Subject: Small three-phase motor for our pumps and gearboxes

We build small pumps and worm gearboxes, and we want our own three-phase induction motor for them instead of buying it in. We expect 50,000 a year. It will be a middle-priced product: buyers compare it with every catalogue motor, but they also send back the ones that leak.

It must give 370 W at the shaft continuously, in air of up to 40 °C, from 400 V at 50 Hz. Some sites have 230 V three-phase, so the fitter must be able to set it for either. Our machines need the usual speed a little under 3,000 rpm, in either direction. It has to start against full load and pull through short overloads of twice the rated torque.

The mounting is fixed by IEC 60072, frame 71, face B14: flange 105 mm across, spigot 70 j6 by 2.5 mm, four M6 threads on an 85 mm circle, shaft end 14 j6 by 30 mm with a 5 mm key. Hubs and pinions load the middle of the shaft end with 350 N across and 100 N along, either way. Under that load the bearings should last 10,000 hours without regreasing. A few customers will want to stand the motor on feet, which should be an add-on.

It works in dusty rooms that are hosed down, so IP55. A 12 mm test finger must not reach any moving part behind the flange. The supply is a four-core cable of 1.5 mm², through M20 entries: one for it and one spare.

Room in our machines is 290 mm long including the shaft end, 165 mm wide and 215 mm high. One person fits it at arm's length, so please stay under 8.5 kg.

We and our neighbours can weld, mould plastics and rubber, machine, grind, press sheet, forge, wind coils, plate, paint, and cast in sand or metal moulds. Standard parts come from the usual dealers.

The designer's answer:

**What the load and the flange settle**

The rated torque is 370 W / (2π × 2800 / 60) = 1.26 Nm, so the overload in the brief is 2.5 Nm. I expect the motor to pull about 4 Nm before it stalls, and I size everything in the torque path for 4.5 Nm.

The flange and shaft end are given. The side load acts 15 mm in front of the flange. With the bearings' middles 16.5 and 161.5 mm behind it, the front one carries 350 × 176.5 / 145 = 426 N. Along the shaft it sees 100 N plus up to 90 N from a wave washer. That makes an equivalent load of 0.56 × 426 + 1.75 × 190 = 571 N. A 6202, rated at about 7.65 kN, lasts (7650 / 571)³ million turns, or 14,000 hours at 2800 rpm. The slimmer 6002, at about 5.6 kN, would reach only some 5,600. I take two 6202s, shielded and greased for life.

The shaft is C45. Its weakest section in bending is the 14.6 mm grinding relief under the front bearing's rear edge: 10.7 Nm there gives 35 MPa. Sharp corners can at most quadruple that to 140 MPa, and C45 endures about 250 MPa in rotating bending.

**Hosed down, yet cooled**

At an estimated 75% efficiency, 123 W must leave as heat. Air blown through the windings would cool best, but it cannot meet IP55. A closed motor without a fan, filling the whole room allowed (165 mm across, 260 mm long), has 0.18 m² of skin. At about 12 W/m²K it runs 58 K above the air, so nearly 100 °C on a hot day, with the copper hotter still. I choose a closed, finned frame with a fan outside it. The fan is moulded in PP, 118 mm across, with nine straight blades, so it works in either direction. A drawn steel cowl turns its air along the fins.

Sand-cast iron needs about 5 mm of wall. The barrel alone would then weigh 1.6 kg against 0.36 kg for 3 mm of aluminium, and the motor would pass 8.5 kg. An extruded tube gives the fins cheaply, but the seat for the terminal box, eight screw lugs and the bosses for feet would all be extra pieces or machining. At 50,000 a year I die-cast the frame in A380, with four slides. The fins on each side stand parallel to that side's slide, because truly radial ones would lock it in.

**Iron and copper**

The stator is 110 mm outside, 58 mm inside and 60 mm long, of stamped 0.5 mm sheet. Its 24 slots give each phase four slots per pole. With 105 conductors in a slot, a phase has 8 × 105 / 2 = 420 turns. At 231 V the flux is 231 / (4.44 × 50 × 420 × 0.96) = 2.6 mWb, and the peak density in the gap 0.74 T. The stator's teeth are 3.5 mm wide on a 7.6 mm pitch and see 1.6 T; the 13.9 mm yoke sees about the same. The rotor's teeth, 4.1 mm on 10 mm, see 1.8 T and are fuller still. A 50 mm stack would drive them to 2.2 T, deep into saturation, so 60 mm stays.

The wire is 0.5 mm. At 0.94 A it carries 4.8 A/mm², and bare copper fills 35% of the slot, which leaves room to draw the coils in.

The phases nest. U lies next to the core at both ends, V over it, and W over both, with polyester film between them.

**A cage in the castings' alloy**

Nearly pure aluminium is the usual metal for a rotor cage. I use A380 here too, so one alloy serves every casting. It conducts less than half as well, so the cage is heavy: 18 bars of 38 mm² and end rings of 150 mm². A ring carries 1 / (2 sin 10°) = 2.9 times a bar's current and has four times its section. I estimate 2800 rpm at full load. The bars are skewed by one stator slot against cogging.

**Keeping a 0.3 mm gap**

The frame is bored in one chucking for both shields' registers and the stator's seat. The core is 0.10 to 0.16 mm too large for that seat, and the frame is shrunk over it hot. Aluminium outgrows steel by about 0.0011 mm per kelvin at this diameter, so the loosest pair grips to about 110 °C. If dust chokes the fan, the frame can get hotter, and a stator that turns tears its live leads. So a 4 mm spring pin goes down through the rib under the terminal board and 3.5 mm into the core, which can then neither turn nor slide. At 4.5 Nm it carries 82 N. The board covers it, so it cannot work its way out.

I could cast the flange in one with the frame and save a joint. Then the front bearing's circlip would have to be fitted at the bottom of the wound stator, and the rotor pressed in blind. With a separate flange shield, both jobs are done on the bench.

The front bearing is held both ways by shoulders and circlips, so the shaft end stays put against the flange. The rear one slides in its seat as the motor warms, pressed by the wave washer.

**Six wires through one wall**

Setting the motor for two voltages takes six terminals and three links: star for 400 V, delta for 230 V. The board is compression-moulded BMC, which does not creep under the nuts as a thermoplastic would.

The leads are bound to the end turns and rise through two openings in the frame, three in each. The gasket under the terminal box grips them in 1.8 mm holes, so it is seal and grommet in one. The box stands on four bare pads, metal on metal. They earth it and hold that 2 mm gasket at 1.6 mm. The lid has four stops of the same size round its screws, for its own gasket. Without them the squeeze would depend on the fitter's hand, and a slack gasket lets the hose reach the 400 V terminals.

Lip seals close both shaft passages, and the shields' registers get a non-setting sealant.

**Putting it together**

1. Line the slots, draw in U, V and W with their film, bind on the leads and varnish.
2. Shrink on the frame at 180 °C. Once it is cool, drill through it into the core, drive in the pin and hook the leads up.
3. Cast the cage through the rotor core, press in the shaft, grind the core true to the journals and balance.
4. Build the rotor into the flange shield, slide both in, then screw on the rear shield.
5. Fit front seal, fan, cowl and key.
6. Thread the leads through the gasket and crimp their lugs. Fit box, board, links, lid, gland and plug.

Bearings, seals, circlips, key, lugs, gland, plug and fasteners are bought.

**Against the brief**

- Flange and shaft end: sizes met, with a 105 mm flange, 70 j6 × 2.5 mm spigot, four M6 on 85 mm, 14 j6 × 30 mm shaft end and 5 mm key. The run-out limits of IEC 60072 still have to be added to the tolerances.
- 370 W continuous at 40 °C: to be tested. The slot wedges are PET, so the winding should stay below about 130 °C.
- Speed: about 2800 rpm estimated; to be tested.
- Starting at full load, and twice rated torque: to be tested; I estimate a peak of 4 Nm against 2.5.
- 400 or 230 V: met by the links. Either direction: met, by swapping two supply lines.
- Shaft load and 10,000 hours: met by calculation for fatigue, with 14,000 hours at the front bearing, the more heavily loaded one, before the magnetic pull named below is added. How long the grease lasts depends on the bearings' temperature, still to be measured.
- Feet: missed. Each side has four M6 threads for them, but the model has no feet. Frame 71 has its shaft 71 mm above the floor, and the cowl's lowest screw reaches 74 mm below the axis. A new place for the cowl's screws has to be worked out first, then the feet's shape and strength.
- IP55: to be tested.
- Test finger: met. The grille's holes are 7 mm square, and the open ring at the cowl's mouth is 11 mm high, both under the finger's 12 mm.
- Supply and spare entries: met, two M20.
- Size: met, at 259 × 148 × 191 mm of 290 × 165 × 215, without the supply cable. That leaves sideways, with at most 17 mm to bend in: the buyer must say if the machine is open there, or the entries must turn. Mass: met, at 7.45 kg of 8.5.
- Middle price: not costed; it has to be, against catalogue motors, before release.

Three weak spots stay open. The A380 cage costs efficiency; if the winding runs too hot, the cage must be of purer aluminium. With all offsets added, the air gap may fall to about 0.2 mm; the magnetic pull this adds to the bearings' load has to be worked out. And the stator's grip ends not far above 110 °C; in a hotter frame the pin alone holds the core. A thermal switch in the winding, not in the model yet, should stop the motor first.

design.py (build123d, millimetres) builds the pieces and their assembly, and ends with product, the parts list, where each made piece names the folder of its shop programs. Its other words: bodies: what moves as one, the first standing still; joins: how the copies of a body hold; joints: a tree, each at 0 in the pose drawn; flexible: thin and springy; order: each copy with the way it comes from, and how far; show: about six seconds of the product at work; stands: false if it is held, hung or bolted down; mounted: what a wall, door or bench holds; yearly: how many are made in a year; spec: the ratings, loads, sizes and flows of such a product; harnesses: wires and cables with their ends, holds and runs, cut to length; tolerances: datums, sizes and fits that matter, by piece. Part 1 of 2:

FILE: design.py
"""Three-phase cage induction motor, IEC 71 B14: 0.37 kW, two poles, 2800 rpm, linked in star for 400 V."""
from math import cos, radians, sin, sqrt, tan

from build123d import *


# Round pieces lie along their own Z, with Y up. Places on the axis (_AT) count from the flange's seat.
DRAFT, CORE_DRAFT = 1.5, 3
UP = (Align.CENTER, Align.CENTER, Align.MIN)
DOWN = (Align.CENTER, Align.CENTER, Align.MAX)
FLIP = Rot(X=180)

# Flange and shaft end: IEC 60072 frame 71 B14; key DIN 6885 A; end hole DIN 332 D
FLANGE_D, SPIGOT_D, SPIGOT_H, BOLT_CIRCLE, BOLT_D, BOLT_DEPTH = 105, 70, 2.5, 85, 6, 12
END_D, END_L, END_TAP, END_TAP_DEPTH = 14, 30, 5, 12.5
KEY_W, KEY_L, KEY_AT, KEYWAY_DEPTH = 5, 22, -16, 3
KEYWAY_W = KEY_W - 0.027  # the middle of P9, which holds the key tight
RECESS_D, RECESS_DEPTH, FLANGE_T = 63, 3, 6.5
POCKET_IN, POCKET_OUT, POCKET_WEB, POCKET_DEPTH = 38, 47, 15, 3.5

# Frame
FRAME_AT, FRAME_L, BARREL_R = 30, 124, 58
FIN_PITCH, FIN_TIP_R, FIN_TIP, FIN_DRAFT = 9.6, 66.5, 1.6, 2.5
FINS = [(k * FIN_PITCH, FIN_TIP_R) for k in (1, 2, 3)]  # offset from the middle, and radius at the tip
LOW_FIN, TALL_FIN = (4 * FIN_PITCH, 65), (40, 68.5)  # the level and the upright fin at each corner
LUG_R, LUG_W, LUG_L, TIE_R, TIE_D, TIE_HOLE = 68, 13.5, 12.5, 63, 5, 5.5
NUT_SEAT, NUT_AF, NUT_H, SPRING_WASHER_T = 6, 8, 4.7, 1.6
FOOT_AT, FOOT_W, FOOT_FACE, FOOT_Y, FOOT_TAP, FOOT_DEPTH = (62, 110), 18, 55.5, 40, 6, 10
FOOT_STEP_AT = 7.3  # a low step keeps the boss thin enough for the die
PLATE_AT, PLATE_L, PLATE_W, PLATE_T, PLATE_FACE, PLATE_PITCH, PLATE_DEPTH = 92.5, 77, 40, 1, 67.2, 66, 6
PEDESTAL_W, PEDESTAL_R, PEDESTAL_TOP = 64, 3, 71
HOLLOW_W, SPINE_W, CROSS_RIB_W, CROSS_RIB_L = 58, 8, 3, 24  # the cross ribs leave a duct for the leads along each wall
WAY_AT, WAY_Y, WAY_L, WAY_W = 50, 13.5, 16, 14  # a way for three leads on each side of the spine
FRONT_REGISTER, STATOR_D, REAR_REGISTER, REGISTER_L = 111, 110, 109, 3.5
REGISTER_PLAY, SHRINK_FIT = 0.02, 0.15  # the frame keeps its grip on the stator to over 110 C
PIN_AT, PIN_FOOT, PIN_D, PIN_L, PIN_FIT = 88, 51.5, 4, 18, 0.02  # in a hotter frame, a spring pin through the pedestal's spine holds the stator
REAR_AT = FRAME_AT + FRAME_L

# Shields; bearings 6202-2Z, seals DIN 3760 15 x 28 x 5, circlips DIN 472 35 x 1.5 and DIN 471 15 x 1
BAND_AT, FRONT_LUG_T = 22, 8.5
BEARING_BORE, BEARING_D, BEARING_W, SEAL_D, SEAL_W = 15, 35, 11, 28, 5
FRONT_BEARING_AT, REAR_BEARING_AT, HUB_D, HUB_END = 11, 156, 43, 27
CLIP_GROOVE_D, CLIP_GROOVE_W, JOURNAL_GROOVE_D, WAVE_ROOM, WAVE_T = 37, 1.6, 14.3, 2, 0.4
REAR_LUG_T, REAR_DEPTH, REAR_HUB_END = 16.5, 21, -1
SEAL_LEAD, SEAL_STOP_D, SEAL_STOP_T = (0.3, 0.8), 25, 1.5  # each seal goes in over a lead-in and against a shoulder
FRONT_SEAL_FLOOR = RECESS_DEPTH + SEAL_W + 0.5
WAVE_SEAT = REAR_BEARING_AT + BEARING_W + WAVE_ROOM - REAR_AT

# Stator: 24 slots, single layer, 105 conductors of 0.5 in each
CORE_AT, CORE_L, BORE_D, AIR_GAP, SHEET_T = 62, 60, 58, 0.3, 0.5
SLOTS, SLOT_TOP, SLOT_CENTRE, SLOT_R, SLOT_MOUTH = 24, 30.2, 38, 3.2, 2.2
FILM_T, WEDGE_T, WEDGE_R, WEDGE_LAP, CUFF, CONDUCTORS, WIRE_D = 0.25, 0.5, 0.3, 3, 3, 105, 0.5
TURNS_BORE, TURNS_IN, TURNS_OUT, TIER = 31.2, 41.5, 51, 10  # end turns keep 3 from all iron and aluminium
SLOT_FLARE, BELT_ANGLE, LINER_TOP, TIER_PITCH = 180 / SLOTS, 60, SLOT_TOP + 0.1, TIER + FILM_T
WEDGE_END, BARRIER_IN, BARRIER_OUT = LINER_TOP + WEDGE_LAP, TURNS_IN - 0.4, TURNS_OUT + 1
END_TURNS = [(TURNS_IN, TURNS_OUT, TIER), (TURNS_IN, TURNS_OUT, TIER), (WEDGE_END + 0.2, 48.5, 6.5)]  # radii and height for U, V and W
TIERS = [CORE_L / 2 + CUFF + k * TIER_PITCH for k in range(3)]  # where they begin, from the core's middle

# Rotor: 18 closed slots, skewed by one stator slot.
# Bars of 38 and rings of 150 mm2 give 2800 rpm at 370 W in A380; 99.7% aluminium would take a lighter cage
BARS, SKEW, BAR_OUT, BAR_IN = 18, 360 / SLOTS, (25.5, 2.4), (17.5, 1)  # centre and radius of a bar's two ends
RING_IN, RING_OUT, RING_T, VANES, VANE_H, GATE_LAND = 11, 28.2, 9, 6, 8, (12, 3)
SEAT_D, KNURL_FIT, SHOULDER_D, JOURNAL_FIT, RELIEF_W, RELIEF_D = 20, 0.1, 19.2, 0.01, 2, 14.6
ROTOR_D, TRUING_STOCK = BORE_D - 2 * AIR_GAP, 0.25

# Fan: driven onto the shaft, and secured by a circlip DIN 471 12 x 1
FAN_AT, FAN_HUB_L, FAN_BORE, FAN_FLAT, FAN_D, FAN_WALL, BLADES, BLADE_TOP = 178, 18, 12, 5, 118, 2, 9, 34
FAN_DISC_AT, FAN_FLAT_AT, FAN_FIT, FAN_GROOVE_D, SHAFT_GROOVE_W, SHAFT_END = 6, FAN_AT + 1, 0.25, 11.5, 1.1, 200
FAN_GROOVE_AT = FAN_AT + FAN_HUB_L + 0.2  # room for the moulded hub's scatter

# Cowl
COWL_AT, COWL_L, COWL_D, COWL_T, COWL_CORNER = 150, 79, 140, 1, 13
COWL_SCREW_AT, COWL_SCREW_TURN, COWL_SCREW_DEPTH, COWL_HOLE = 165.5, -6, 6.5, 5  # turned far enough to leave a wall to the shield's screws
GRILLE_HOLE, GRILLE_CORNER, GRILLE_PITCH, GRILLE_R = 7, 1, 10, 55
LABEL_AT, LABEL_L, LABEL_W, LABEL_T = 193, 42, 24, 0.2
COWL_SEAT_R, COWL_STOP_AT = COWL_D / 2 - COWL_T, COWL_AT - 0.2
HEIGHT = COWL_D / 2 + 4.2

# Terminal box; entries M20 x 1.5 to EN 60423. Heights count from the box's underside.
BOX_AT, BOX_W, BOX_H, BOX_WALL, BOX_FLOOR, BOX_DRAFT = 70, 81, 27.5, 2.5, 3, 2.5
RIM_W, RIM_R, RIM_T, EAR_W, EAR_H, LID_PITCH = 95, 5.5, 3, 15, 8, 84
ENTRY_D, ENTRY_PITCH, ENTRY_Z, ENTRY_FACE, ENTRY_BOSS = 20, 37, 13.5, 48, 25
LID_T, LID_H, DOME_W, DOME_SLOPE, LID_WALL, SCALLOP_R = 4, 15, 87, 19, 2.5, 5.5
GASKET_T, GASKET_GAP, GASKET_W, LID_OPENING = 2, 1.6, 66, (82, 82, 12)
BOX_PAD_D, GASKET_PLAY = 7.6, 0.4  # the box stands on the frame on four pads that pass its gasket, metal on metal, and the lid on the box likewise
BOX_PITCH, WINDOW_L, WINDOW_W, WINDOW_R = 50, 54, 40, 3
EARTH_AT, EARTH_TOP = (33, 0), 14  # at the board's end, clear of the leads and of the supply's lugs
M4_HOLE, M4_DEPTH = 4.5, 9
BOX_Z = PEDESTAL_TOP + GASKET_GAP
LID_Z = BOX_Z + BOX_H + GASKET_GAP

# Terminal board, six studs M4
BOARD_L, BOARD_W, BOARD_R, BOARD_H, BOARD_WEB, BOARD_SEAT, STUD_PITCH = 50, 38, 2, 12, 4.5, 5, 18
BOARD_OPENING = (BOARD_L + GASKET_PLAY, BOARD_W + GASKET_PLAY, BOARD_R + GASKET_PLAY / 2)
COMB_AT, COMB_T, COMB_H, COMB_NOTCH = 17.3, 2.2, 4, 4.2
LINK_W, LINK_T, LINK_HOLE, LUG_REACH, M4_AF, M4_NUT_H = 9, 0.8, 4.3, 12, 7, 3.2
LOCK_T = 0.5  # toothed and wave washers are drawn flat

# Six leads, each in a glass sleeve that covers its joint and reaches the box gasket. Angles count from the top of the front end turns.
LEAD_WIRE, LEAD_AMPS, LEAD_COLOURS, SLEEVED_D = "0.5 mm2 silicone 600 V", 0.94, ("red", "black", "white"), 2.5
JOINT_ANGLE, FIRST_BINDING, LAST_BINDING = 90, 70, 30
BOUND_L = (36.5, 36.6, 37.7)  # U, V and W lie snug between their bindings, so that the frame passes over them
LANES = [(54, 0, 0), (46.5, 4, 1), (43, 8, 1)]  # at the last binding of U, V and W: place on the axis, slant to the rear, phase under it
LEAD_HOLE, LEAD_HOLE_X, LEAD_HOLE_Y = 1.8, (-11, 6, 11), 25.5  # the gasket grips each lead of 1.9, aside of its stud
CRIMP_D, CRIMP_L, MARKER_D = 3.2, 5, 3.8  # a lug's barrel, and the marker sleeve on it
RISE_AT, RISE_R = (54, 47.5, 44.5), 53  # where U, V and W turn up into their way
DRESSING = [(15, 59.5, 64.5), (15.5, 66.5, 65), (9.5, 64.5, 59)]  # front to rear stud: offset in the way, heights over the way and under the gasket
RISER_L = {"U1": 39, "W2": 44, "V1": 58, "U2": 52, "W1": 76, "V2": 73}  # from the last binding to the gasket
LOOP_L = 22  # from the gasket to the lug: enough to lift it over its stud


def turned(points, round_at=(), radius=1):
    """A body of revolution about Z from (r, z) corners; those in round_at are rounded."""
    with BuildPart() as body:
        with BuildSketch(Plane.XZ) as section:
            with BuildLine():
                Polyline(points, close=True)
            make_face()
            if round_at:
                fillet([section.vertices().sort_by_distance(points[k])[0] for k in round_at], radius)
        revolve(axis=Axis.Z)
    return body.part


def radial(angle, r, z=0):
    """A plane at radius r that looks outward, with its x along the motor's axis."""
    way = Vector(cos(radians(angle)), sin(radians(angle)))
    return Plane(way * r + Vector(0, 0, z), x_dir=(0, 0, 1), z_dir=way)


def tapped(d, pitch, depth):
    """The room of a blind thread below z = 0: drilled two pitches deeper, and ending in the drill's point."""
    r, floor = (d - pitch) / 2, -depth - 2 * pitch
    return turned([(0, 0), (d / 2, 0), (d / 2, -depth), (r, -depth), (r, floor), (0, floor - r * tan(radians(31)))])


def pin_hole():
    """The hole for the stator's pin, below the pedestal's face: drilled through frame and core in one."""
    r, floor = PIN_D / 2, PIN_FOOT - 0.5 - PEDESTAL_TOP
    return turned([(0, 0), (r, 0), (r, floor), (0, floor - r * tan(radians(31)))])


def window():
    """The opening through the floor of the box: as wide as the pedestal's hollow where the leads rise, with a corner left for each screw."""
    with BuildSketch() as cross:
        Rectangle(WINDOW_L, WINDOW_W)
        Rectangle(WINDOW_W, HOLLOW_W)
        fillet(cross.vertices(), WINDOW_R)
    return cross.sketch


def fin(offset, tip_r):
    """The section of a fin that points along +X: tapered for the slide, with a round tip."""
    tip, root = sqrt(tip_r**2 - offset**2) - FIN_TIP / 2, sqrt(BARREL_R**2 - offset**2) - 2.5
    half = FIN_TIP / 2 + (tip - root) * tan(radians(FIN_DRAFT))
    with BuildSketch() as section:
        with BuildLine():
            Polyline((tip, offset + FIN_TIP / 2), (root, offset + half), (root, offset - half), (tip, offset - FIN_TIP / 2))
            ThreePointArc((tip, offset - FIN_TIP / 2), (tip + FIN_TIP * 0.47, offset), (tip, offset + FIN_TIP / 2))
        make_face()
    return section.sketch


def fins(sides, start, end):
    """Fins in mirrored pairs on each side {angle: fins}, between two places on the frame, with round roots and sloping ends."""
    with BuildPart() as ribs:
        with BuildSketch(Plane.XY.offset(start - 1)) as section:
            Circle(BARREL_R)
            for angle, rows in sides.items():
                add([Rot(Z=angle) * fin(side * offset, tip_r) for offset, tip_r in rows for side in ((-1, 1) if offset else (1,))])
            fillet([v for v in section.vertices() if abs(Vector(v).length - BARREL_R) < 0.01 and abs(v.Y) > 0.01], 1)
            Circle(BARREL_R - 1.5, mode=Mode.SUBTRACT)
        extrude(amount=end - start + 2)
        inner, outer = BARREL_R - 1, BARREL_R + 11
        add(turned([(0, start), (inner, start), (outer, start + 10), (outer, end - 4.5), (inner, end), (0, end)]), mode=Mode.INTERSECT)
    return ribs.part


ON_PEDESTAL = Plane((0, PEDESTAL_TOP, BOX_AT - FRAME_AT), x_dir=(0, 0, 1), z_dir=(0, 1, 0))
FOOT_HOLES = [radial(a, FOOT_FACE, z - FRAME_AT).location * Pos(0, y) for a in (0, 180) for z in FOOT_AT for y in (-FOOT_Y, FOOT_Y)]
PLATE_HOLES = [radial(180, PLATE_FACE, PLATE_AT - FRAME_AT + side * PLATE_PITCH / 2).location for side in (-1, 1)]
BOX_HOLES = GridLocations(BOX_PITCH, BOX_PITCH, 2, 2).locations
BOARD_HOLES = GridLocations(STUD_PITCH, 0, 2, 1).locations
LID_HOLES = GridLocations(LID_PITCH, LID_PITCH, 2, 2).locations
NUT_LUGS = [(a, 0, 1) for a in (0, 180, 270)] + [(a, FRAME_L, -1) for a in (0, 90, 180, 270)]  # angle, end face, way inward
LUG_HOLES = [Rot(Z=a) * Pos(TIE_R, 0, end) * Rot(X=90 + 90 * way) for a, end, way in NUT_LUGS]
TOP_TIE, TOP_TIE_DEPTH = Pos(0, TIE_R) * FLIP, 13.5  # the lug in front of the pedestal is tapped
STATOR_STOP = CORE_AT + CORE_L - FRAME_AT
FRAME_BORE = [(FRONT_REGISTER / 2 + 0.3, 0), (FRONT_REGISTER / 2, 0.3), (FRONT_REGISTER / 2, REGISTER_L + 1), (STATOR_D / 2, REGISTER_L + 3),
              (STATOR_D / 2, STATOR_STOP), (REAR_REGISTER / 2, STATOR_STOP)]  # register, stator seat and its shoulder


def make_frame(machined=True):
    with BuildPart() as frame:
        start, end = 2.5, FRAME_L - 1.5
        Cylinder(BARREL_R, FRAME_L, align=UP)
        add(fins({0: [*FINS, LOW_FIN], 90: [TALL_FIN], 180: [*FINS, LOW_FIN], 270: [*FINS, TALL_FIN]}, start, end))
        add(fins({90: FINS}, BOX_AT - FRAME_AT, end))
        add(fins({angle: [(0, FIN_TIP_R)] for angle in (0, 90, 180, 270)}, 20, FRAME_L - 19))

        # Pedestal: hollow, with a spine and two cross ribs that carry the terminal board
        with BuildSketch(ON_PEDESTAL):
            RectangleRounded(PEDESTAL_W, PEDESTAL_W, PEDESTAL_R)
        extrude(amount=-25, taper=-DRAFT)
        with BuildSketch(ON_PEDESTAL) as hollow:
            Rectangle(HOLLOW_W, HOLLOW_W)
            with PolarLocations(BOX_PITCH / sqrt(2) + 4, 4, 45):  # bosses for the box's screws, tied into the corners
                SlotCenterToCenter(8, 7.4, mode=Mode.SUBTRACT)
            fillet([v for v in hollow.vertices() if max(abs(v.X), abs(v.Y)) > HOLLOW_W / 2 - 0.01], 0.8)
            Rectangle(PEDESTAL_W, SPINE_W, mode=Mode.SUBTRACT)
            with Locations(*BOARD_HOLES):
                SlotOverall(CROSS_RIB_L, CROSS_RIB_W, rotation=90, mode=Mode.SUBTRACT)
        add(extrude(amount=-24, taper=DRAFT, mode=Mode.PRIVATE) - Cylinder(BARREL_R + 0.3, FRAME_L, align=UP, mode=Mode.PRIVATE), mode=Mode.SUBTRACT)
        with Locations(*[ON_PEDESTAL * hole for hole in BOX_HOLES]):  # the bosses are cored
            Cone(1.2, 1.6, 15, align=DOWN, mode=Mode.SUBTRACT)
        with BuildSketch(ON_PEDESTAL.offset(-10)):  # two ways for the leads
            with Locations(*[(WAY_AT - BOX_AT, side * WAY_Y) for side in (-1, 1)]):
                RectangleRounded(WAY_L, WAY_W, 3)
        extrude(amount=-14, taper=CORE_DRAFT, mode=Mode.SUBTRACT)

        # Lugs, with pockets that keep the nuts from turning
        for angle, end, way in [*NUT_LUGS, (90, 0, 1)]:
            with BuildSketch(radial(angle, LUG_R, end)):
                RectangleRounded(2 * LUG_L, LUG_W, 1)
            extrude(amount=-12, taper=-DRAFT)
        low, high = FRAME_L - LUG_L + 0.2, COWL_STOP_AT - FRAME_AT  # steps on two lugs stop the cowl at its screw holes
        with BuildSketch(*[radial(angle, COWL_D / 2, (low + high) / 2) for angle in (90, 270)]):
            RectangleRounded(high - low, LUG_W - 0.4, 0.8)
        extrude(amount=-2.5, taper=-DRAFT)
        for angle, end, way in NUT_LUGS:
            with BuildSketch(radial(angle, BARREL_R + 0.2, end)):
                with Locations((way * (NUT_SEAT + NUT_H / 2 + 0.1), 0)):
                    Rectangle(NUT_H + 0.2, NUT_AF + 0.1)
                with Locations((way * LUG_L, 0)):
                    Rectangle(6, TIE_HOLE)
            extrude(amount=12, taper=-1, mode=Mode.SUBTRACT)
        split(bisect_by=Plane.XY, keep=Keep.TOP)
        split(bisect_by=Plane.XY.offset(FRAME_L), keep=Keep.BOTTOM)

        # Stepped bosses for optional feet, and two posts for the rating plate
        for hole in FOOT_HOLES:
            outward = 1 if Plane(hole).y_dir.Y * hole.position.Y > 0 else -1
            with BuildSketch(Plane(hole)):
                Rectangle(FOOT_W, 16)  # a slit parts it from the fin beside it
            extrude(amount=TALL_FIN[0] - FOOT_FACE, taper=-DRAFT)
            with BuildSketch(Plane(hole).offset(-3)):
                with Locations((0, outward * FOOT_STEP_AT)):
                    Rectangle(FOOT_W - 0.4, 5)
            extrude(amount=TALL_FIN[0] - FOOT_FACE + 3, taper=-DRAFT)
        with BuildSketch(*PLATE_HOLES):
            Circle(3.5)
        extrude(amount=-11, taper=-DRAFT)

        if machined:
            add(turned([(0, 0), *FRAME_BORE, (REAR_REGISTER / 2, FRAME_L - 0.3), (REAR_REGISTER / 2 + 0.3, FRAME_L), (0, FRAME_L)]), mode=Mode.SUBTRACT)
            with Locations(*LUG_HOLES):
                Cylinder(TIE_HOLE / 2, NUT_SEAT + 1, align=DOWN, mode=Mode.SUBTRACT)
            with Locations(*FOOT_HOLES):
                add(tapped(FOOT_TAP, 1, FOOT_DEPTH), mode=Mode.SUBTRACT)
            with Locations(*PLATE_HOLES):
                add(tapped(3, 0.5, PLATE_DEPTH), mode=Mode.SUBTRACT)
            with Locations(*[ON_PEDESTAL * hole for hole in BOX_HOLES + BOARD_HOLES]):
                add(tapped(4, 0.7, M4_DEPTH), mode=Mode.SUBTRACT)
            with Locations(TOP_TIE):
                add(tapped(TIE_D, 0.8, TOP_TIE_DEPTH), mode=Mode.SUBTRACT)
            with Locations(radial(90, PEDESTAL_TOP, PIN_AT - FRAME_AT).location):
                add(pin_hole(), mode=Mode.SUBTRACT)
    return frame.part


BOLT_HOLES = PolarLocations(BOLT_CIRCLE / 2, 4, 45).locations


def seal_seat(mouth, floor):
    """The (r, z) corners of a seal's bore: lead-in, seat and shoulder."""
    return [(SEAL_D / 2 + SEAL_LEAD[0], mouth), (SEAL_D / 2, mouth + SEAL_LEAD[1]), (SEAL_D / 2, floor), (SEAL_STOP_D / 2, floor)]


def make_flange_shield(machined=True):
    rim, spigot, hub, seat, stop = FLANGE_D / 2, SPIGOT_D / 2, HUB_D / 2, BEARING_D / 2, SEAL_STOP_D / 2
    register, nose, groove = (FRONT_REGISTER - REGISTER_PLAY) / 2, FRAME_AT + REGISTER_L, FRONT_BEARING_AT + BEARING_W
    with BuildPart() as shield:
        add(turned([(stop, RECESS_DEPTH), (RECESS_D / 2 - 0.5, RECESS_DEPTH), (RECESS_D / 2, -SPIGOT_H), (spigot - 0.4, -SPIGOT_H), (spigot, 0.4 - SPIGOT_H),
                    (spigot, 0), (rim - 0.4, 0), (rim, 0.4), (rim + 2, BAND_AT), (BARREL_R - 0.5, BAND_AT), (BARREL_R, FRAME_AT),
                    (register, FRAME_AT), (register, nose - 0.4), (register - 0.4, nose), (rim, nose), (rim - 0.5, BAND_AT + 3), (rim - 1.5, BAND_AT + 1),
                    (rim - 3, FLANGE_T), (hub + 1, FLANGE_T), (hub, HUB_END), (stop, HUB_END)], round_at=(1, 8, 9, 17, 18), radius=1.2))

        # Bosses behind the bolt holes, tied to hub and wall by ribs
        with BuildSketch(Plane.XY.offset(BAND_AT - 3)):
            with PolarLocations(BOLT_CIRCLE / 2 + 2, 4, 45):
                SlotOverall(14, 10)
        extrude(amount=-13, taper=-DRAFT)
        with BuildSketch(Plane.XY.offset(15)):
            with PolarLocations(35.5, 8):
                Rectangle(31, 2)
        extrude(amount=-9, taper=-CORE_DRAFT)

        # Four lugs, each with two gussets
        with BuildSketch(Plane.XY.offset(FRAME_AT)):
            with PolarLocations(0, 4):
                add(lug_outline())
        extrude(amount=-FRONT_LUG_T, taper=DRAFT)
        with PolarLocations(0, 4):
            add([gusset(side) for side in (-1, 1)])
        with Locations(Pos(0, 0, FRAME_AT)), PolarLocations(TIE_R, 4):
            Cone(TIE_HOLE / 2 + 0.25, TIE_HOLE / 2, FRONT_LUG_T, align=DOWN, mode=Mode.SUBTRACT)

        # Eight pockets and four dimples in the flange's face
        with BuildSketch() as pockets:
            Circle(POCKET_OUT)
            Circle(POCKET_IN, mode=Mode.SUBTRACT)
            with PolarLocations(0, 4, angular_range=180):
                Rectangle(FLANGE_D, POCKET_WEB, mode=Mode.SUBTRACT)
            fillet(pockets.vertices(), 1.8)
        extrude(amount=POCKET_DEPTH, dir=(0, 0, 1), taper=8, mode=Mode.SUBTRACT)
        with PolarLocations(BOLT_CIRCLE / 2, 4):
            Cone(2.6, 1.8, 3, align=UP, mode=Mode.SUBTRACT)

        if machined:  # seats of the seal and of the fixed bearing, with the circlip's groove
            add(turned([(0, RECESS_DEPTH), *seal_seat(RECESS_DEPTH, FRONT_SEAL_FLOOR), (0, FRONT_SEAL_FLOOR)]), mode=Mode.SUBTRACT)
            add(turned([(0, FRONT_BEARING_AT), (seat, FRONT_BEARING_AT), (seat, groove), (CLIP_GROOVE_D / 2, groove), (CLIP_GROOVE_D / 2, groove + CLIP_GROOVE_W),
                        (seat, groove + CLIP_GROOVE_W), (seat, HUB_END - 0.5), (seat + 0.5, HUB_END), (0, HUB_END)]), mode=Mode.SUBTRACT)
            with Locations(*[hole * FLIP for hole in BOLT_HOLES]):
                add(tapped(BOLT_D, 1, BOLT_DEPTH), mode=Mode.SUBTRACT)
    return shield.part


def lug_outline():
    """A lug of the flange shield, pointing along +X."""
    with BuildSketch() as lug:
        Polygon((BARREL_R - 4, -9), (LUG_R, -LUG_W / 2), (LUG_R, LUG_W / 2), (BARREL_R - 4, 9), align=None)
        fillet(lug.vertices().group_by(Axis.X)[-1], 2)
    return lug.sketch


def gusset(side):
    """A rib from the face of the lug on +X down to the shield's wall."""
    face = FRAME_AT - FRONT_LUG_T
    with BuildPart() as rib:
        with BuildSketch(Plane.XY.offset(face + 0.5)):
            with Locations((58.5, side * 6.2)):
                Rectangle(13, 2.2)
        with BuildSketch(Plane.XY.offset(face - 8)):
            with Locations((52.5, side * 6.2)):
                Rectangle(1, 1.5)
        loft()
    return rib.part


COWL_HOLES = [radial(a + COWL_SCREW_TURN, COWL_SEAT_R, COWL_SCREW_AT - REAR_AT).location for a in (0, 90, 180, 270)]


def make_rear_shield(machined=True):
    hub, seat, register, top = HUB_D / 2, BEARING_D / 2, (REAR_REGISTER - REGISTER_PLAY) / 2, REAR_DEPTH + SEAL_STOP_T
    with BuildPart() as shield:
        add(turned([(SEAL_STOP_D / 2, top), (hub - 3.5, top), (hub + 2, REAR_DEPTH - 3), (47, REAR_DEPTH - 3), (register, 10), (register + 0.4, 4),
                    (BARREL_R - 0.3, 3.5), (BARREL_R, 0), (register, 0),
                    (register, 0.4 - REGISTER_L), (register - 0.4, -REGISTER_L), (register - 2.7, -REGISTER_L), (register - 3.3, 9), (45.5, REAR_DEPTH - 6),
                    (hub + 1, REAR_DEPTH - 6), (hub, REAR_HUB_END), (seat + 0.5, REAR_HUB_END), (seat, REAR_HUB_END + 0.5), (seat, WAVE_SEAT),
                    *seal_seat(WAVE_SEAT, REAR_DEPTH)], round_at=(1, 2, 3, 4, 5, 6, 12, 13, 14), radius=1.2))
        with BuildSketch(Plane.XY.offset(6)):
            with PolarLocations(37, 8):
                Rectangle(32, 2)
        ribs = extrude(amount=10, taper=-CORE_DRAFT, mode=Mode.PRIVATE)
        add(ribs & turned([(0, 0), (53, 0), (53, 9), (46, REAR_DEPTH - 4), (0, REAR_DEPTH - 4)]))

        # Long lugs grow out of the wall, and take the shield's screws along them and the cowl's screws across
        with BuildSketch():
            with Locations(*[Rot(Z=a) * Pos(60, -3.2) for a in (0, 90, 180, 270)]):
                Rectangle(22, 16.4)
        lugs = extrude(amount=REAR_LUG_T, taper=DRAFT, mode=Mode.PRIVATE)
        add(lugs & turned([(register - 1, 0), (COWL_SEAT_R - 0.12, 0), (COWL_SEAT_R - 0.28, REAR_LUG_T - 0.5), (COWL_SEAT_R - 0.8, REAR_LUG_T),
                           (BARREL_R, REAR_LUG_T), (BARREL_R - 0.4, 5.5), (register - 1, 5.5)], round_at=(5,), radius=1))
        with BuildSketch(Plane.XY.offset(5)):  # two webs brace each lug
            with Locations(*[Rot(Z=a) * Pos(55.5, y) for a in (0, 90, 180, 270) for y in (2.5, -9)]):
                Rectangle(6.5, 3)
        extrude(amount=5.5, taper=DRAFT)
        with PolarLocations(TIE_R, 4):
            Cone(TIE_HOLE / 2 + 0.4, TIE_HOLE / 2 - 0.05, REAR_LUG_T, align=UP, mode=Mode.SUBTRACT)
        if machined:
            with Locations(*COWL_HOLES):
                add(tapped(4, 0.7, COWL_SCREW_DEPTH), mode=Mode.SUBTRACT)
    return shield.part


def slot(inset=0, top=SLOT_TOP, corner=0):
    """The section of the stator slot on +X, less an inset at its sides and bottom; its two top corners may be rounded."""
    r, flare = SLOT_R - inset, radians(SLOT_FLARE)
    x, y = SLOT_CENTRE - r * sin(flare), r * cos(flare)
    half = y - (x - top) * tan(flare)
    with BuildSketch() as section:
        with BuildLine():
            Polyline((x, y), (top, half), (top, -half), (x, -y))
            ThreePointArc((x, -y), (SLOT_CENTRE + r, 0), (x, y))
        make_face()
        if corner:
            fillet(section.vertices().group_by(Axis.X)[0], corner)
    return section.sketch


def make_stator_core(stock=0):
    with BuildPart() as core:
        with BuildSketch():
            Circle((STATOR_D + SHRINK_FIT) / 2 + stock)
            Circle(BORE_D / 2, mode=Mode.SUBTRACT)
            with PolarLocations(0, SLOTS):
                add(slot(), mode=Mode.SUBTRACT)
            with PolarLocations(BORE_D / 2, SLOTS):
                Rectangle(4, SLOT_MOUTH, mode=Mode.SUBTRACT)
        extrude(amount=CORE_L)
        if not stock:  # the pin's hole lies behind a tooth
            with Locations(radial(90 - SLOT_FLARE, PEDESTAL_TOP, PIN_AT - CORE_AT).location):
                add(pin_hole(), mode=Mode.SUBTRACT)
    return core.part


def make_slot_liner():  # its ends stand out of the core without cuffs
    with BuildPart() as liner:
        with BuildSketch():
            add(slot(top=LINER_TOP))
            add(slot(FILM_T, SLOT_TOP), mode=Mode.SUBTRACT)
        extrude(amount=CORE_L / 2 + CUFF, both=True)
    return liner.part


def under_wedge():
    """The room for wire between the legs of a wedge."""
    return slot(FILM_T + WEDGE_T, SLOT_TOP + WEDGE_T, WEDGE_R)


def make_slot_wedge():  # a U whose legs lap the liner
    with BuildPart() as wedge:
        with BuildSketch():
            add(slot(FILM_T, SLOT_TOP, WEDGE_R + WEDGE_T))
            add([under_wedge(), slot(top=WEDGE_END)], mode=Mode.SUBTRACT)
        extrude(amount=TIERS[0], both=True)
    return wedge.part


def make_phase_winding(k):
    """Two belts of four slots, joined by end turns. The phases nest: U lies next to the core at both ends, V over it, and W over both."""
    (inner, outer, high), low, spread = END_TURNS[k], TIERS[k], BELT_ANGLE - 4
    with BuildPart() as phase:
        with BuildSketch():
            with Locations(*[Rot(Z=belt + (2 * n - 3) * SLOT_FLARE) for belt in (0, 180) for n in range(4)]):
                add(under_wedge() + slot(FILM_T, WEDGE_END))
        extrude(amount=low + high / 2, both=True)
        with BuildPart(mode=Mode.PRIVATE) as turns:
            with BuildSketch(Plane.XZ):
                with Locations(((inner + outer) / 2, low + high / 2)):
                    RectangleRounded(outer - inner, high, 2)
            revolve(axis=Axis.Z)
            for belt in (0, 180) if inner > SLOT_CENTRE else ():  # U and V are pushed out over the yoke, to let the later phases by
                with BuildSketch(Plane.XZ.rotated((0, 0, belt - spread / 2))):
                    with Locations((WEDGE_END + 0.2, low + high / 2)):
                        RectangleRounded(outer - 3 - WEDGE_END, high - 0.4, 1.5, align=(Align.MIN, Align.CENTER))
                revolve(axis=Axis.Z, revolution_arc=spread)
        with Locations(Pos(), FLIP):
            add(turned([(0, TIERS[0]), (TURNS_BORE, TIERS[0]), (TURNS_BORE, low + high), (0, low + high)]), mode=Mode.SUBTRACT)
            add(turns.part)
    return phase.part


def sector(r, start, end):
    """A wedge of the plane between two angles, out past radius r."""
    with BuildSketch() as wedge:
        Polygon((0, 0), *[Vector(2 * r, 0).rotate(Axis.Z, a) for a in (start, (start + end) / 2, end)], align=None)
    return wedge.sketch


def make_phase_barrier():
    """A closed ring over the end turns of one phase, with a lobe over each of its belts."""
    with BuildPart() as barrier:
        with BuildSketch():
            Circle(BARRIER_IN)
            Circle(TURNS_BORE, mode=Mode.SUBTRACT)
            add([sector(BARRIER_IN, belt - BELT_ANGLE / 2 - 1, belt + BELT_ANGLE / 2 + 1) for belt in (0, 180)], mode=Mode.INTERSECT)
            add(Circle(BARRIER_OUT, mode=Mode.PRIVATE) - Circle(BARRIER_IN, mode=Mode.PRIVATE))
        extrude(amount=FILM_T)
    return barrier.part


SLEEVE_CORNER = 2.5


def make_phase_sleeve():
    """A strip inside the end turns of one phase, round the belts of the other two; its ends turn in between the belts."""
    with BuildPart() as sleeve:
        with BuildSketch() as outside:
            Circle(TURNS_IN)
            add(sector(TURNS_IN, BELT_ANGLE / 2, 180 - BELT_ANGLE / 2), mode=Mode.INTERSECT)
            fillet([v for v in outside.vertices() if Vector(v).length > TURNS_BORE], SLEEVE_CORNER)
            add(offset(outside.sketch, -FILM_T, mode=Mode.PRIVATE), mode=Mode.SUBTRACT)
            Circle(TURNS_BORE, mode=Mode.SUBTRACT)
        extrude(amount=TIER)
    return sleeve.part


def bars():
    """The skewed bars of the cage."""
    (x1, r1), (x0, r0) = BAR_OUT, BAR_IN
    with BuildSketch() as section:
        with BuildLine():
            ThreePointArc((x1, -r1), (x1 + r1, 0), (x1, r1))
            Line((x1, r1), (x0, r0))
            ThreePointArc((x0, r0), (x0 - r0, 0), (x0, -r0))
            Line((x0, -r0), (x1, -r1))
        make_face()
    bar = Solid.extrude_linear_with_rotation(section.face(), (0, 0, 0), (0, 0, CORE_L), SKEW)
    return [Rot(Z=k * 360 / BARS) * bar for k in range(BARS)]


def make_rotor_core(stock=0):
    with BuildPart() as core:
        Cylinder(ROTOR_D / 2 + stock, CORE_L, align=UP)
        Cylinder(SEAT_D / 2, CORE_L, align=UP, mode=Mode.SUBTRACT)
        add(bars(), mode=Mode.SUBTRACT)
    return core.part


def end_ring():
    with BuildPart() as ring:
        add(turned([(RING_IN, 0), (RING_OUT, 0), (RING_OUT - 0.3, RING_T), (RING_IN + 0.7, RING_T)], round_at=(2, 3), radius=0.8))
        with GridLocations(0, 2 * RING_OUT - 2, 1, 2):  # flat lands, where the gate is cut off
            Box(GATE_LAND[0], 2, GATE_LAND[1], align=UP)
        middle = RING_OUT - 6
        with BuildSketch(Plane.XY.offset(RING_T)):  # vanes stir the air inside
            with PolarLocations(middle, VANES):
                SlotOverall(8, 2.8)
        extrude(amount=VANE_H, taper=CORE_DRAFT)
        with Locations(Pos(0, 0, RING_T)), PolarLocations(middle, VANES, 180 / VANES):  # pegs, which are cut back to balance the rotor
            Cone(2.5, 2.1, VANE_H, align=UP)
    return ring.part


def make_cage():
    with BuildPart() as cage:
        add(bars())
        with Locations(Pos(0, 0, CORE_L), FLIP):
            add(end_ring())
    return cage.part


CENTRE_D, END_CONE_D = 4, 8  # mouths of the rear and front centre holes


def shaft_outline(stock=0):
    """The shaft's (r, z) corners from the drive end; stock lies on what is ground."""
    end, journal, body, seat, fan = END_D / 2 + stock, (BEARING_BORE + JOURNAL_FIT) / 2 + stock, SHOULDER_D / 2, (SEAT_D + KNURL_FIT) / 2, FAN_BORE / 2
    front = FRONT_BEARING_AT + BEARING_W
    return [(end - 0.8, -END_L), (end, 0.8 - END_L), (end, 0), (journal - 0.2, 0), (journal, 0.6), (journal, front), (body - 0.3, front), (body, front + 0.3),
            (body, CORE_AT - 2), (seat, CORE_AT), (seat, CORE_AT + CORE_L), (body, CORE_AT + CORE_L + 2), (body, REAR_BEARING_AT - 0.3), (body - 0.3, REAR_BEARING_AT),
            (journal, REAR_BEARING_AT), (journal, FAN_AT - 1.2), (journal - 0.4, FAN_AT), (fan, FAN_AT), (fan, SHAFT_END - 0.8), (fan - 0.8, SHAFT_END)]


SHAFT_GROOVES = [(FRONT_BEARING_AT - SHAFT_GROOVE_W, SHAFT_GROOVE_W, JOURNAL_GROOVE_D), (FRONT_BEARING_AT + BEARING_W - RELIEF_W, RELIEF_W, RELIEF_D),
                 (REAR_BEARING_AT, RELIEF_W, RELIEF_D), (FAN_GROOVE_AT, SHAFT_GROOVE_W, FAN_GROOVE_D)]


def make_shaft():
    with BuildPart() as shaft:
        add(turned([(0, -END_L), *shaft_outline(), (0, SHAFT_END)]))
        for z, width, d in SHAFT_GROOVES:  # two grinding reliefs between the circlips' grooves
            add(turned([(d / 2, z), (SEAT_D, z), (SEAT_D, z + width), (d / 2, z + width)]), mode=Mode.SUBTRACT)
        with BuildSketch(radial(90, END_D / 2 - KEYWAY_DEPTH, KEY_AT)):
            SlotOverall(KEY_L, KEYWAY_W)
        extrude(amount=KEY_W, mode=Mode.SUBTRACT)
        with BuildSketch(radial(90, FAN_FLAT, FAN_FLAT_AT)):  # the flat that drives the fan
            Rectangle(SHAFT_END - FAN_AT, FAN_BORE, align=(Align.MIN, Align.CENTER))
        extrude(amount=2, mode=Mode.SUBTRACT)
        with Locations(Pos(0, 0, -END_L) * FLIP):
            add(tapped(END_TAP, 0.8, END_TAP_DEPTH), mode=Mode.SUBTRACT)
        for z, way, d in ((-END_L, 1, END_CONE_D), (SHAFT_END, -1, CENTRE_D)):
            add(turned([(0, z), (d / 2, z), (0, z + way * d / 2 / tan(radians(30)))]), mode=Mode.SUBTRACT)
    return shaft.part


def make_fan():
    rim, hub, dish = FAN_D / 2, FAN_BORE / 2 + 3, FAN_DISC_AT + 1
    with BuildPart() as fan:
        with BuildSketch(Plane.XY.offset(dish + 0.5)):
            with PolarLocations(rim / 2 + 3, BLADES):
                Rectangle(rim - 7, FAN_WALL)
        extrude(amount=BLADE_TOP, taper=0.7)
        add(turned([(hub - 1, dish), (rim - 1, dish), (rim - 1.6, BLADE_TOP - 4), (rim - 6, BLADE_TOP), (30, BLADE_TOP), (hub - 1, FAN_HUB_L - 4)]), mode=Mode.INTERSECT)
        add(turned([(0, 0), (hub - 0.3, 0), (hub, FAN_DISC_AT), (rim, FAN_DISC_AT), (rim - 0.1, FAN_DISC_AT + FAN_WALL), (hub, FAN_DISC_AT + FAN_WALL),
                    (hub - 0.3, FAN_HUB_L), (0, FAN_HUB_L)], round_at=(2,), radius=1))
        Cone(FAN_BORE / 2 + 0.5, FAN_BORE / 2 + 0.15, 1.5, align=UP, mode=Mode.SUBTRACT)
        with BuildSketch(Plane.XY.offset(FAN_HUB_L / 2)):  # the bore is so tight at its waist that its drafted ends still grip by 0.1
            Circle((FAN_BORE - FAN_FIT) / 2)
            with Locations((0, FAN_FLAT - FAN_FIT / 2)):
                Rectangle(FAN_BORE, 2, align=(Align.CENTER, Align.MIN), mode=Mode.SUBTRACT)
        extrude(amount=FAN_HUB_L / 2, both=True, taper=-0.5, mode=Mode.SUBTRACT)
    return fan.part


GRILLE = [(p.position.X, p.position.Y) for p in GridLocations(GRILLE_PITCH, GRILLE_PITCH, 11, 11).locations if p.position.length + GRILLE_HOLE * 0.7 < GRILLE_R]


def cup(inset):
    """The cowl's outside, or with an inset its inside, as a solid."""
    r, top = COWL_D / 2 - inset, COWL_L - inset
    return turned([(0, 0), (r, 0), (r, top), (0, top)], round_at=(2,), radius=COWL_CORNER - inset)


def make_cowl():
    with BuildPart() as cowl:
        add(cup(0))
        add(cup(COWL_T), mode=Mode.SUBTRACT)
        with BuildSketch(Plane.XY.offset(COWL_L)):  # air inlet
            with Locations(*GRILLE):
                RectangleRounded(GRILLE_HOLE, GRILLE_HOLE, GRILLE_CORNER)
        extrude(amount=-COWL_T, mode=Mode.SUBTRACT)
        with Locations(*[Pos(0, 0, REAR_AT - COWL_AT) * hole for hole in COWL_HOLES]):
            Cylinder(COWL_HOLE / 2, 4, mode=Mode.SUBTRACT)
    return cowl.part


ENTRIES = [Plane((side * ENTRY_PITCH / 2, -ENTRY_FACE, ENTRY_Z), x_dir=(1, 0, 0), z_dir=(0, -1, 0)).location for side in (-1, 1)]


def make_terminal_box(machined=True):
    with BuildPart() as box:
        with BuildSketch():
            RectangleRounded(BOX_W, BOX_W, 3.5)
        extrude(amount=BOX_H, taper=-BOX_DRAFT)
        fillet(box.edges().group_by(Axis.Z)[0], 1.5)
        with BuildSketch():  # the pads set the gasket's squeeze and earth the frame
            with Locations(*BOX_HOLES):
                Circle(BOX_PAD_D / 2)
        extrude(amount=-GASKET_GAP, taper=CORE_DRAFT)

        # Rim, deeper at the corners and over the entries
        with BuildSketch(Plane.XY.offset(BOX_H)):
            RectangleRounded(RIM_W, RIM_W, RIM_R)
        rim = extrude(amount=-EAR_H, taper=DRAFT, mode=Mode.PRIVATE)
        with BuildSketch(Plane.XY.offset(BOX_H - RIM_T)):
            Rectangle(RIM_W + 4, RIM_W - 2 * EAR_W)
            Rectangle(RIM_W - 2 * EAR_W, RIM_W / 2 + 2, align=(Align.CENTER, Align.MIN))
        add(rim - extrude(amount=-EAR_H, taper=-10, mode=Mode.PRIVATE))
        with BuildSketch(*[Plane(entry) for entry in ENTRIES]):
            Circle(ENTRY_BOSS / 2)
            Trapezoid(ENTRY_BOSS + 1, BOX_H - ENTRY_Z, 88, align=(Align.CENTER, Align.MAX), rotation=180)
        extrude(amount=-9)

        with BuildSketch(Plane.XY.offset(BOX_FLOOR)):
            RectangleRounded(BOX_W - 2 * BOX_WALL, BOX_W - 2 * BOX_WALL, 4)
        extrude(amount=BOX_H, taper=-BOX_DRAFT, mode=Mode.SUBTRACT)
        fillet(box.faces().filter_by(Plane.XY).filter_by_position(Axis.Z, BOX_FLOOR - 0.1, BOX_FLOOR + 0.1).edges(), 1)
        with BuildSketch(Plane.XY.offset(EARTH_TOP)):  # boss of the earth screw
            with Locations(EARTH_AT):
                Circle(4.5)
                Rectangle(6.2, 9, align=(Align.MIN, Align.CENTER))
        extrude(amount=1 - EARTH_TOP, taper=-DRAFT)
        with BuildSketch(Plane.XY.offset(-GASKET_GAP)):
            add(window())
            with Locations(*BOX_HOLES):
                Circle(M4_HOLE / 2)
        extrude(amount=GASKET_GAP + BOX_FLOOR, taper=-CORE_DRAFT, mode=Mode.SUBTRACT)
        if machined:
            with Locations((*EARTH_AT, EARTH_TOP)):
                add(tapped(4, 0.7, M4_DEPTH), mode=Mode.SUBTRACT)
            with Locations(*[Pos(0, 0, BOX_H) * hole for hole in LID_HOLES]):
                Cylinder(2, EAR_H, align=DOWN, mode=Mode.SUBTRACT)
            with Locations(*ENTRIES):
                Cylinder(ENTRY_D / 2, 11, align=DOWN, mode=Mode.SUBTRACT)
    return box.part


def make_lid():
    with BuildPart() as room:
        with BuildSketch():
            Rectangle(DOME_W - 2 * LID_WALL + 2, DOME_W - 2 * LID_WALL + 2)
        extrude(amount=LID_H - LID_WALL, taper=DOME_SLOPE)
        fillet(room.edges().group_by(Axis.Z)[-1], 1)
        with Locations(*LID_HOLES):
            Cone(SCALLOP_R + LID_WALL - 0.3, SCALLOP_R + LID_WALL + 0.7, LID_H, align=UP, mode=Mode.SUBTRACT)
    with BuildPart() as lid:
        with BuildSketch(Plane.XY.offset(LID_T)):
            Rectangle(DOME_W, DOME_W)
        extrude(amount=LID_H - LID_T, taper=DOME_SLOPE)
        fillet(lid.edges().group_by(Axis.Z)[-1], 1)
        with Locations(*[Pos(0, 0, LID_T) * hole for hole in LID_HOLES]):
            Cone(SCALLOP_R, SCALLOP_R + 0.5, LID_H - LID_T, align=UP, mode=Mode.SUBTRACT)
        with BuildSketch():
            RectangleRounded(RIM_W, RIM_W, RIM_R)
        extrude(amount=LID_T, taper=DRAFT)
        fillet(lid.faces().filter_by(Plane.XY).group_by(Axis.Z)[1].sort_by(SortBy.AREA)[-1].outer_wire().edges(), 0.8)
        add(room.part, mode=Mode.SUBTRACT)
        with BuildSketch():  # the stops set the gasket's squeeze
            with Locations(*LID_HOLES):
                Circle(BOX_PAD_D / 2)
        extrude(amount=-GASKET_GAP, taper=CORE_DRAFT)
        with Locations(*[Pos(0, 0, -GASKET_GAP) * hole for hole in LID_HOLES]):
            Cone(M4_HOLE / 2 + 0.3, M4_HOLE / 2, GASKET_GAP + LID_T, align=UP, mode=Mode.SUBTRACT)
    return lid.part


LEAD_HOLES = [hole for x in LEAD_HOLE_X[1:] for hole in GridLocations(2 * x, 2 * LEAD_HOLE_Y, 2, 2).locations]


def make_box_gasket():
    """It closes the pedestal round the board and is the leads' grommet. Two of its eight small holes stay empty, so that it fits either way round."""
    with BuildPart() as gasket:
        with BuildSketch():
            RectangleRounded(GASKET_W, GASKET_W, PEDESTAL_R)
            RectangleRounded(*BOARD_OPENING, mode=Mode.SUBTRACT)
            with Locations(*BOX_HOLES):
                Circle((BOX_PAD_D + GASKET_PLAY) / 2, mode=Mode.SUBTRACT)
            with Locations(*LEAD_HOLES):
                Circle(LEAD_HOLE / 2, mode=Mode.SUBTRACT)
        extrude(amount=GASKET_T)
    return gasket.part


def make_lid_gasket():
    with BuildPart() as gasket:
        with BuildSketch():
            RectangleRounded(RIM_W, RIM_W, RIM_R)
            RectangleRounded(*LID_OPENING, mode=Mode.SUBTRACT)
            with Locations(*LID_HOLES):
                Circle((BOX_PAD_D + GASKET_PLAY) / 2, mode=Mode.SUBTRACT)
        extrude(amount=GASKET_T)
    return gasket.part


STUDS = dict(zip(("U1", "W2", "V1", "U2", "W1", "V2"), GridLocations(STUD_PITCH, STUD_PITCH, 3, 2).locations))
ROW = {name: -1 if "1" in name else 1 for name in STUDS}  # U1, V1 and W1 face the entries


def make_terminal_board():
    with BuildPart() as board:
        with BuildSketch():
            RectangleRounded(BOARD_L, BOARD_W, BOARD_R)
        extrude(amount=BOARD_H, taper=DRAFT)
        with BuildSketch(Plane.XY.offset(BOARD_H)):  # two combs: each lug's barrel lies in a notch, so that it cannot turn
            with GridLocations(0, 2 * COMB_AT, 1, 2):
                RectangleRounded(BOARD_L - 2, COMB_T, 0.9)
        extrude(amount=COMB_H, taper=DRAFT)
        with BuildSketch(Plane.XY.offset(BOARD_H)):
            with GridLocations(STUD_PITCH, 0, 3, 1):
                Rectangle(COMB_NOTCH, BOARD_W)
        extrude(amount=COMB_H, taper=-DRAFT, mode=Mode.SUBTRACT)
        with BuildSketch(Plane.XY.offset(BOARD_H - BOARD_WEB)):  # the studs' heads lie deep, clear of the frame
            with Locations(*STUDS.values()):
                RegularPolygon(M4_AF / 2 + 0.1, 6, major_radius=False)
        extrude(amount=BOARD_WEB - BOARD_H, taper=-1, mode=Mode.SUBTRACT)
        with Locations(*[Pos(0, 0, BOARD_SEAT) * hole for hole in BOARD_HOLES]):
            Cone(4.7, 4.9, BOARD_H - BOARD_SEAT, align=UP, mode=Mode.SUBTRACT)
        with Locations(*STUDS.values(), *BOARD_HOLES):
            Cone(M4_HOLE / 2 - 0.05, M4_HOLE / 2 - 0.15, BOARD_H, align=UP, mode=Mode.SUBTRACT)
    return board.part


def make_link():
    with BuildPart() as link:
        with BuildSketch():
            SlotCenterToCenter(STUD_PITCH, LINK_W)
            with GridLocations(STUD_PITCH, 0, 2, 1):
                Circle(LINK_HOLE / 2, mode=Mode.SUBTRACT)
        extrude(amount=LINK_T)
    return link.part


PLATE_HOLE, PLATE_CORNER = 3.4, 3


def make_rating_plate():
    with BuildPart() as plate:
        with BuildSketch():
            RectangleRounded(PLATE_L, PLATE_W, PLATE_CORNER)
            with GridLocations(PLATE_PITCH, 0, 2, 1):
                Circle(PLATE_HOLE / 2, mode=Mode.SUBTRACT)
        extrude(amount=PLATE_T)
    return plate.part


# Bought parts

def make_ring(bore, outside, width):
    with BuildPart() as ring:
        Cylinder(outside / 2, width, align=UP)
        Cylinder(bore / 2, width, align=UP, mode=Mode.SUBTRACT)
    return ring.part


def make_bearing_rings():
    """Inner and outer ring of a 6202-2Z; the outer one carries the two shields."""
    with BuildPart() as balls:  # drawn as one bead on the outer ring
        with Locations((0, 0, BEARING_W / 2)):
            Torus(12.6, 3)
    return make_ring(BEARING_BORE, 21.4, BEARING_W) - balls.part, make_ring(21.4, BEARING_D, BEARING_W) + balls.part


def make_label():
    with BuildPart() as label:
        add(Pos(0, 0, -LABEL_W) * make_ring(COWL_D, COWL_D + 2 * LABEL_T, 2 * LABEL_W))
        with BuildSketch(radial(90, 0)):
            Ellipse(LABEL_W / 2, LABEL_L / 2)
        extrude(amount=COWL_D, mode=Mode.INTERSECT)
    return label.part


def make_seal():
    lip, out = BEARING_BORE / 2 - 0.15, SEAL_D / 2 + 0.1  # lip and rubber skin are drawn into shaft and bore
    return turned([(lip + 0.6, 0), (lip + 2.2, 0), (lip + 2.2, 3), (out - 2, 3), (out - 2, 0), (out, 0), (out, SEAL_W), (lip + 0.9, SEAL_W), (lip, 1.6), (lip, 1)])

def make_wave_washer():
    """Three waves, drawn nearly as fitted; at 36 N/mm it gives 60 to 90 N over the scatter of its room."""
    with BuildPart() as washer:
        wave = (WAVE_ROOM - WAVE_T) / 2 + 0.15
        edges = [Edge.make_spline([Vector(r * cos(radians(a)), r * sin(radians(a)), wave * cos(radians(3 * a))) for a in range(0, 360, 15)], periodic=True)
                 for r in (14, 17.25)]
        add(Pos(0, 0, (WAVE_ROOM - WAVE_T) / 2) * Solid.extrude(Face.make_surface_from_curves(*edges), (0, 0, WAVE_T)))
    return washer.part


def make_circlip(bore, outside, width, eyes):  # an even open ring without its lugs
    with BuildPart() as clip:
        with BuildSketch():
            Circle(outside / 2)
            Circle(bore / 2, mode=Mode.SUBTRACT)
            Rectangle(eyes, outside, align=(Align.CENTER, Align.MAX), mode=Mode.SUBTRACT)
        extrude(amount=width)
    return clip.part


def make_key():
    with BuildPart() as key:
        with BuildSketch():
            SlotOverall(KEY_L, KEY_W)
        extrude(amount=KEY_W)
        chamfer(key.edges().group_by(Axis.Z)[-1], 0.25)
    return key.part


def hexagon(af, low, high):
    """A hexagon with both ends chamfered."""
    with BuildPart() as body:
        with BuildSketch(Plane.XY.offset(low)):
            RegularPolygon(af / 2, 6, major_radius=False)
        extrude(amount=high - low)
        add(turned([(0, low), (af * 0.49, low), (af * 0.6, low + af * 0.065), (af * 0.6, high - af * 0.065), (af * 0.49, high), (0, high)]), mode=Mode.INTERSECT)
    return body.part


def shank(d, length):
    return turned([(0, 0), (d / 2, 0), (d / 2, 0.12 * d - length), (0.38 * d, -length), (0, -length)])


def cross_recess(d, top):
    with BuildPart() as recess:
        with Locations((0, 0, top)):
            Box(d * 1.1, d * 0.22, d)
            Box(d * 0.22, d * 1.1, d)
            Cone(d * 0.15, d * 0.6, d / 2, align=DOWN, mode=Mode.INTERSECT)
    return recess.part


def make_cap_screw(length):
    with BuildPart() as screw:
        add(turned([(0, 0), (4.25, 0), (4.25, 4.5), (3.85, 5), (0, 5)]))
        add(shank(TIE_D, length))
        with BuildSketch(Plane.XY.offset(5)):
            RegularPolygon(2, 6, major_radius=False)
        extrude(amount=-2.75, mode=Mode.SUBTRACT)
    return screw.part


def make_pan_screw(d, length):
    head, high = {3: (5.6, 2.4), 4: (8, 3.1)}[d]
    with BuildPart() as screw:
        add(turned([(0, 0), (head / 2, 0), (head / 2, high), (0, high)], round_at=(2,), radius=high * 0.6))
        add(shank(d, length))
        add(cross_recess(d, high), mode=Mode.SUBTRACT)
    return screw.part


def make_cowl_screw():
    with BuildPart() as screw:
        add(turned([(0, 0), (5, 0), (5, 0.7), (3.4, 1.4), (0, 1.4)]))
        add([hexagon(M4_AF, 0.5, HEIGHT - COWL_D / 2), shank(4, 6)])
        add(cross_recess(4, HEIGHT - COWL_D / 2), mode=Mode.SUBTRACT)
    return screw.part


def make_stud():
    with BuildPart() as stud:
        add([hexagon(M4_AF, 0, 2.8), shank(4, 16)])
    return stud.part


def make_nut(d, af, high):
    with BuildPart() as nut:
        add(hexagon(af, 0, high))
        Cylinder(d / 2, high, align=UP, mode=Mode.SUBTRACT)
    return nut.part


def make_ring_lug():
    with BuildPart() as lug:
        with BuildSketch():
            Circle(4)
            Rectangle(8, 3, align=(Align.MIN, Align.CENTER))
            Circle(LINK_HOLE / 2, mode=Mode.SUBTRACT)
        extrude(amount=LINK_T)
        with BuildSketch(Plane.YZ.offset(LUG_REACH)):
            Circle(CRIMP_D / 2)
        extrude(amount=-CRIMP_L)
    return lug.part


def make_gland():
    with BuildPart() as gland:
        add(turned([(0, -8), (ENTRY_D / 2, -8), (ENTRY_D / 2, 9), (11.7, 9), (11.7, 25.5), (0, 25.5)], round_at=(4,), radius=4.5))
        add([hexagon(24, 0, 4.5), hexagon(24, 8.5, 20)])
        for z in (5.75, 7.25):  # the turns of thread that the cap nut leaves bare, as rings
            add(turned([(ENTRY_D / 2 - 0.8, z), (ENTRY_D / 2 + 0.2, z - 0.7), (ENTRY_D / 2 + 0.2, z + 0.7)]), mode=Mode.SUBTRACT)
        add(turned([(0, -8), (6.5, -8), (6.5, 21.5), (0, 21.5)]), mode=Mode.SUBTRACT)
        add(turned([(0, 23), (6.2, 23), (6.5, 25.5), (0, 25.5)]), mode=Mode.SUBTRACT)  # a dust disc shuts it until it is wired
    return gland.part


def make_plug():
    with BuildPart() as plug:
        add(turned([(7.5, -8), (ENTRY_D / 2, -8), (ENTRY_D / 2, 0), (12.5, 0), (12.5, 2.6), (6, 3.6), (0, 3.6), (0, -1), (7.5, -1)], round_at=(4,), radius=1.2))
        with Locations((0, 0, 3.6)):
            Box(2.2, 11, 5, mode=Mode.SUBTRACT)
    return plug.part


def on_axis(x):
    """Places a round piece on the motor's axis."""
    return Pos(x, 0, HEIGHT) * Plane.YZ.location


def on_top(z):
    """Places a piece of the terminal box, z above the axis."""
    return Pos(BOX_AT, 0, HEIGHT + z)


TIES = PolarLocations(TIE_R, 4).locations
CORE_MIDDLE = CORE_AT + CORE_L / 2
FRONT_HEAD, REAR_HEAD = FRAME_AT - FRONT_LUG_T - SPRING_WASHER_T, REAR_AT + REAR_LUG_T + SPRING_WASHER_T
BOARD_TOP = PEDESTAL_TOP + BOARD_H
LUG_Z = BOARD_TOP + M4_NUT_H
RING_LUGS = [on_top(LUG_Z) * place * Rot(Z=90 * ROW[name]) for name, place in STUDS.items()]
LINKS = [(-STUD_PITCH / 2, 1), (STUD_PITCH / 2, 2), (-STUD_PITCH / 2, 3)]  # place and layer: star, with the third link stored on top
STACKS = [on_top(LUG_Z + (2 if "1" in name else 4) * LINK_T) * place for name, place in STUDS.items()]  # the top of what lies on each stud
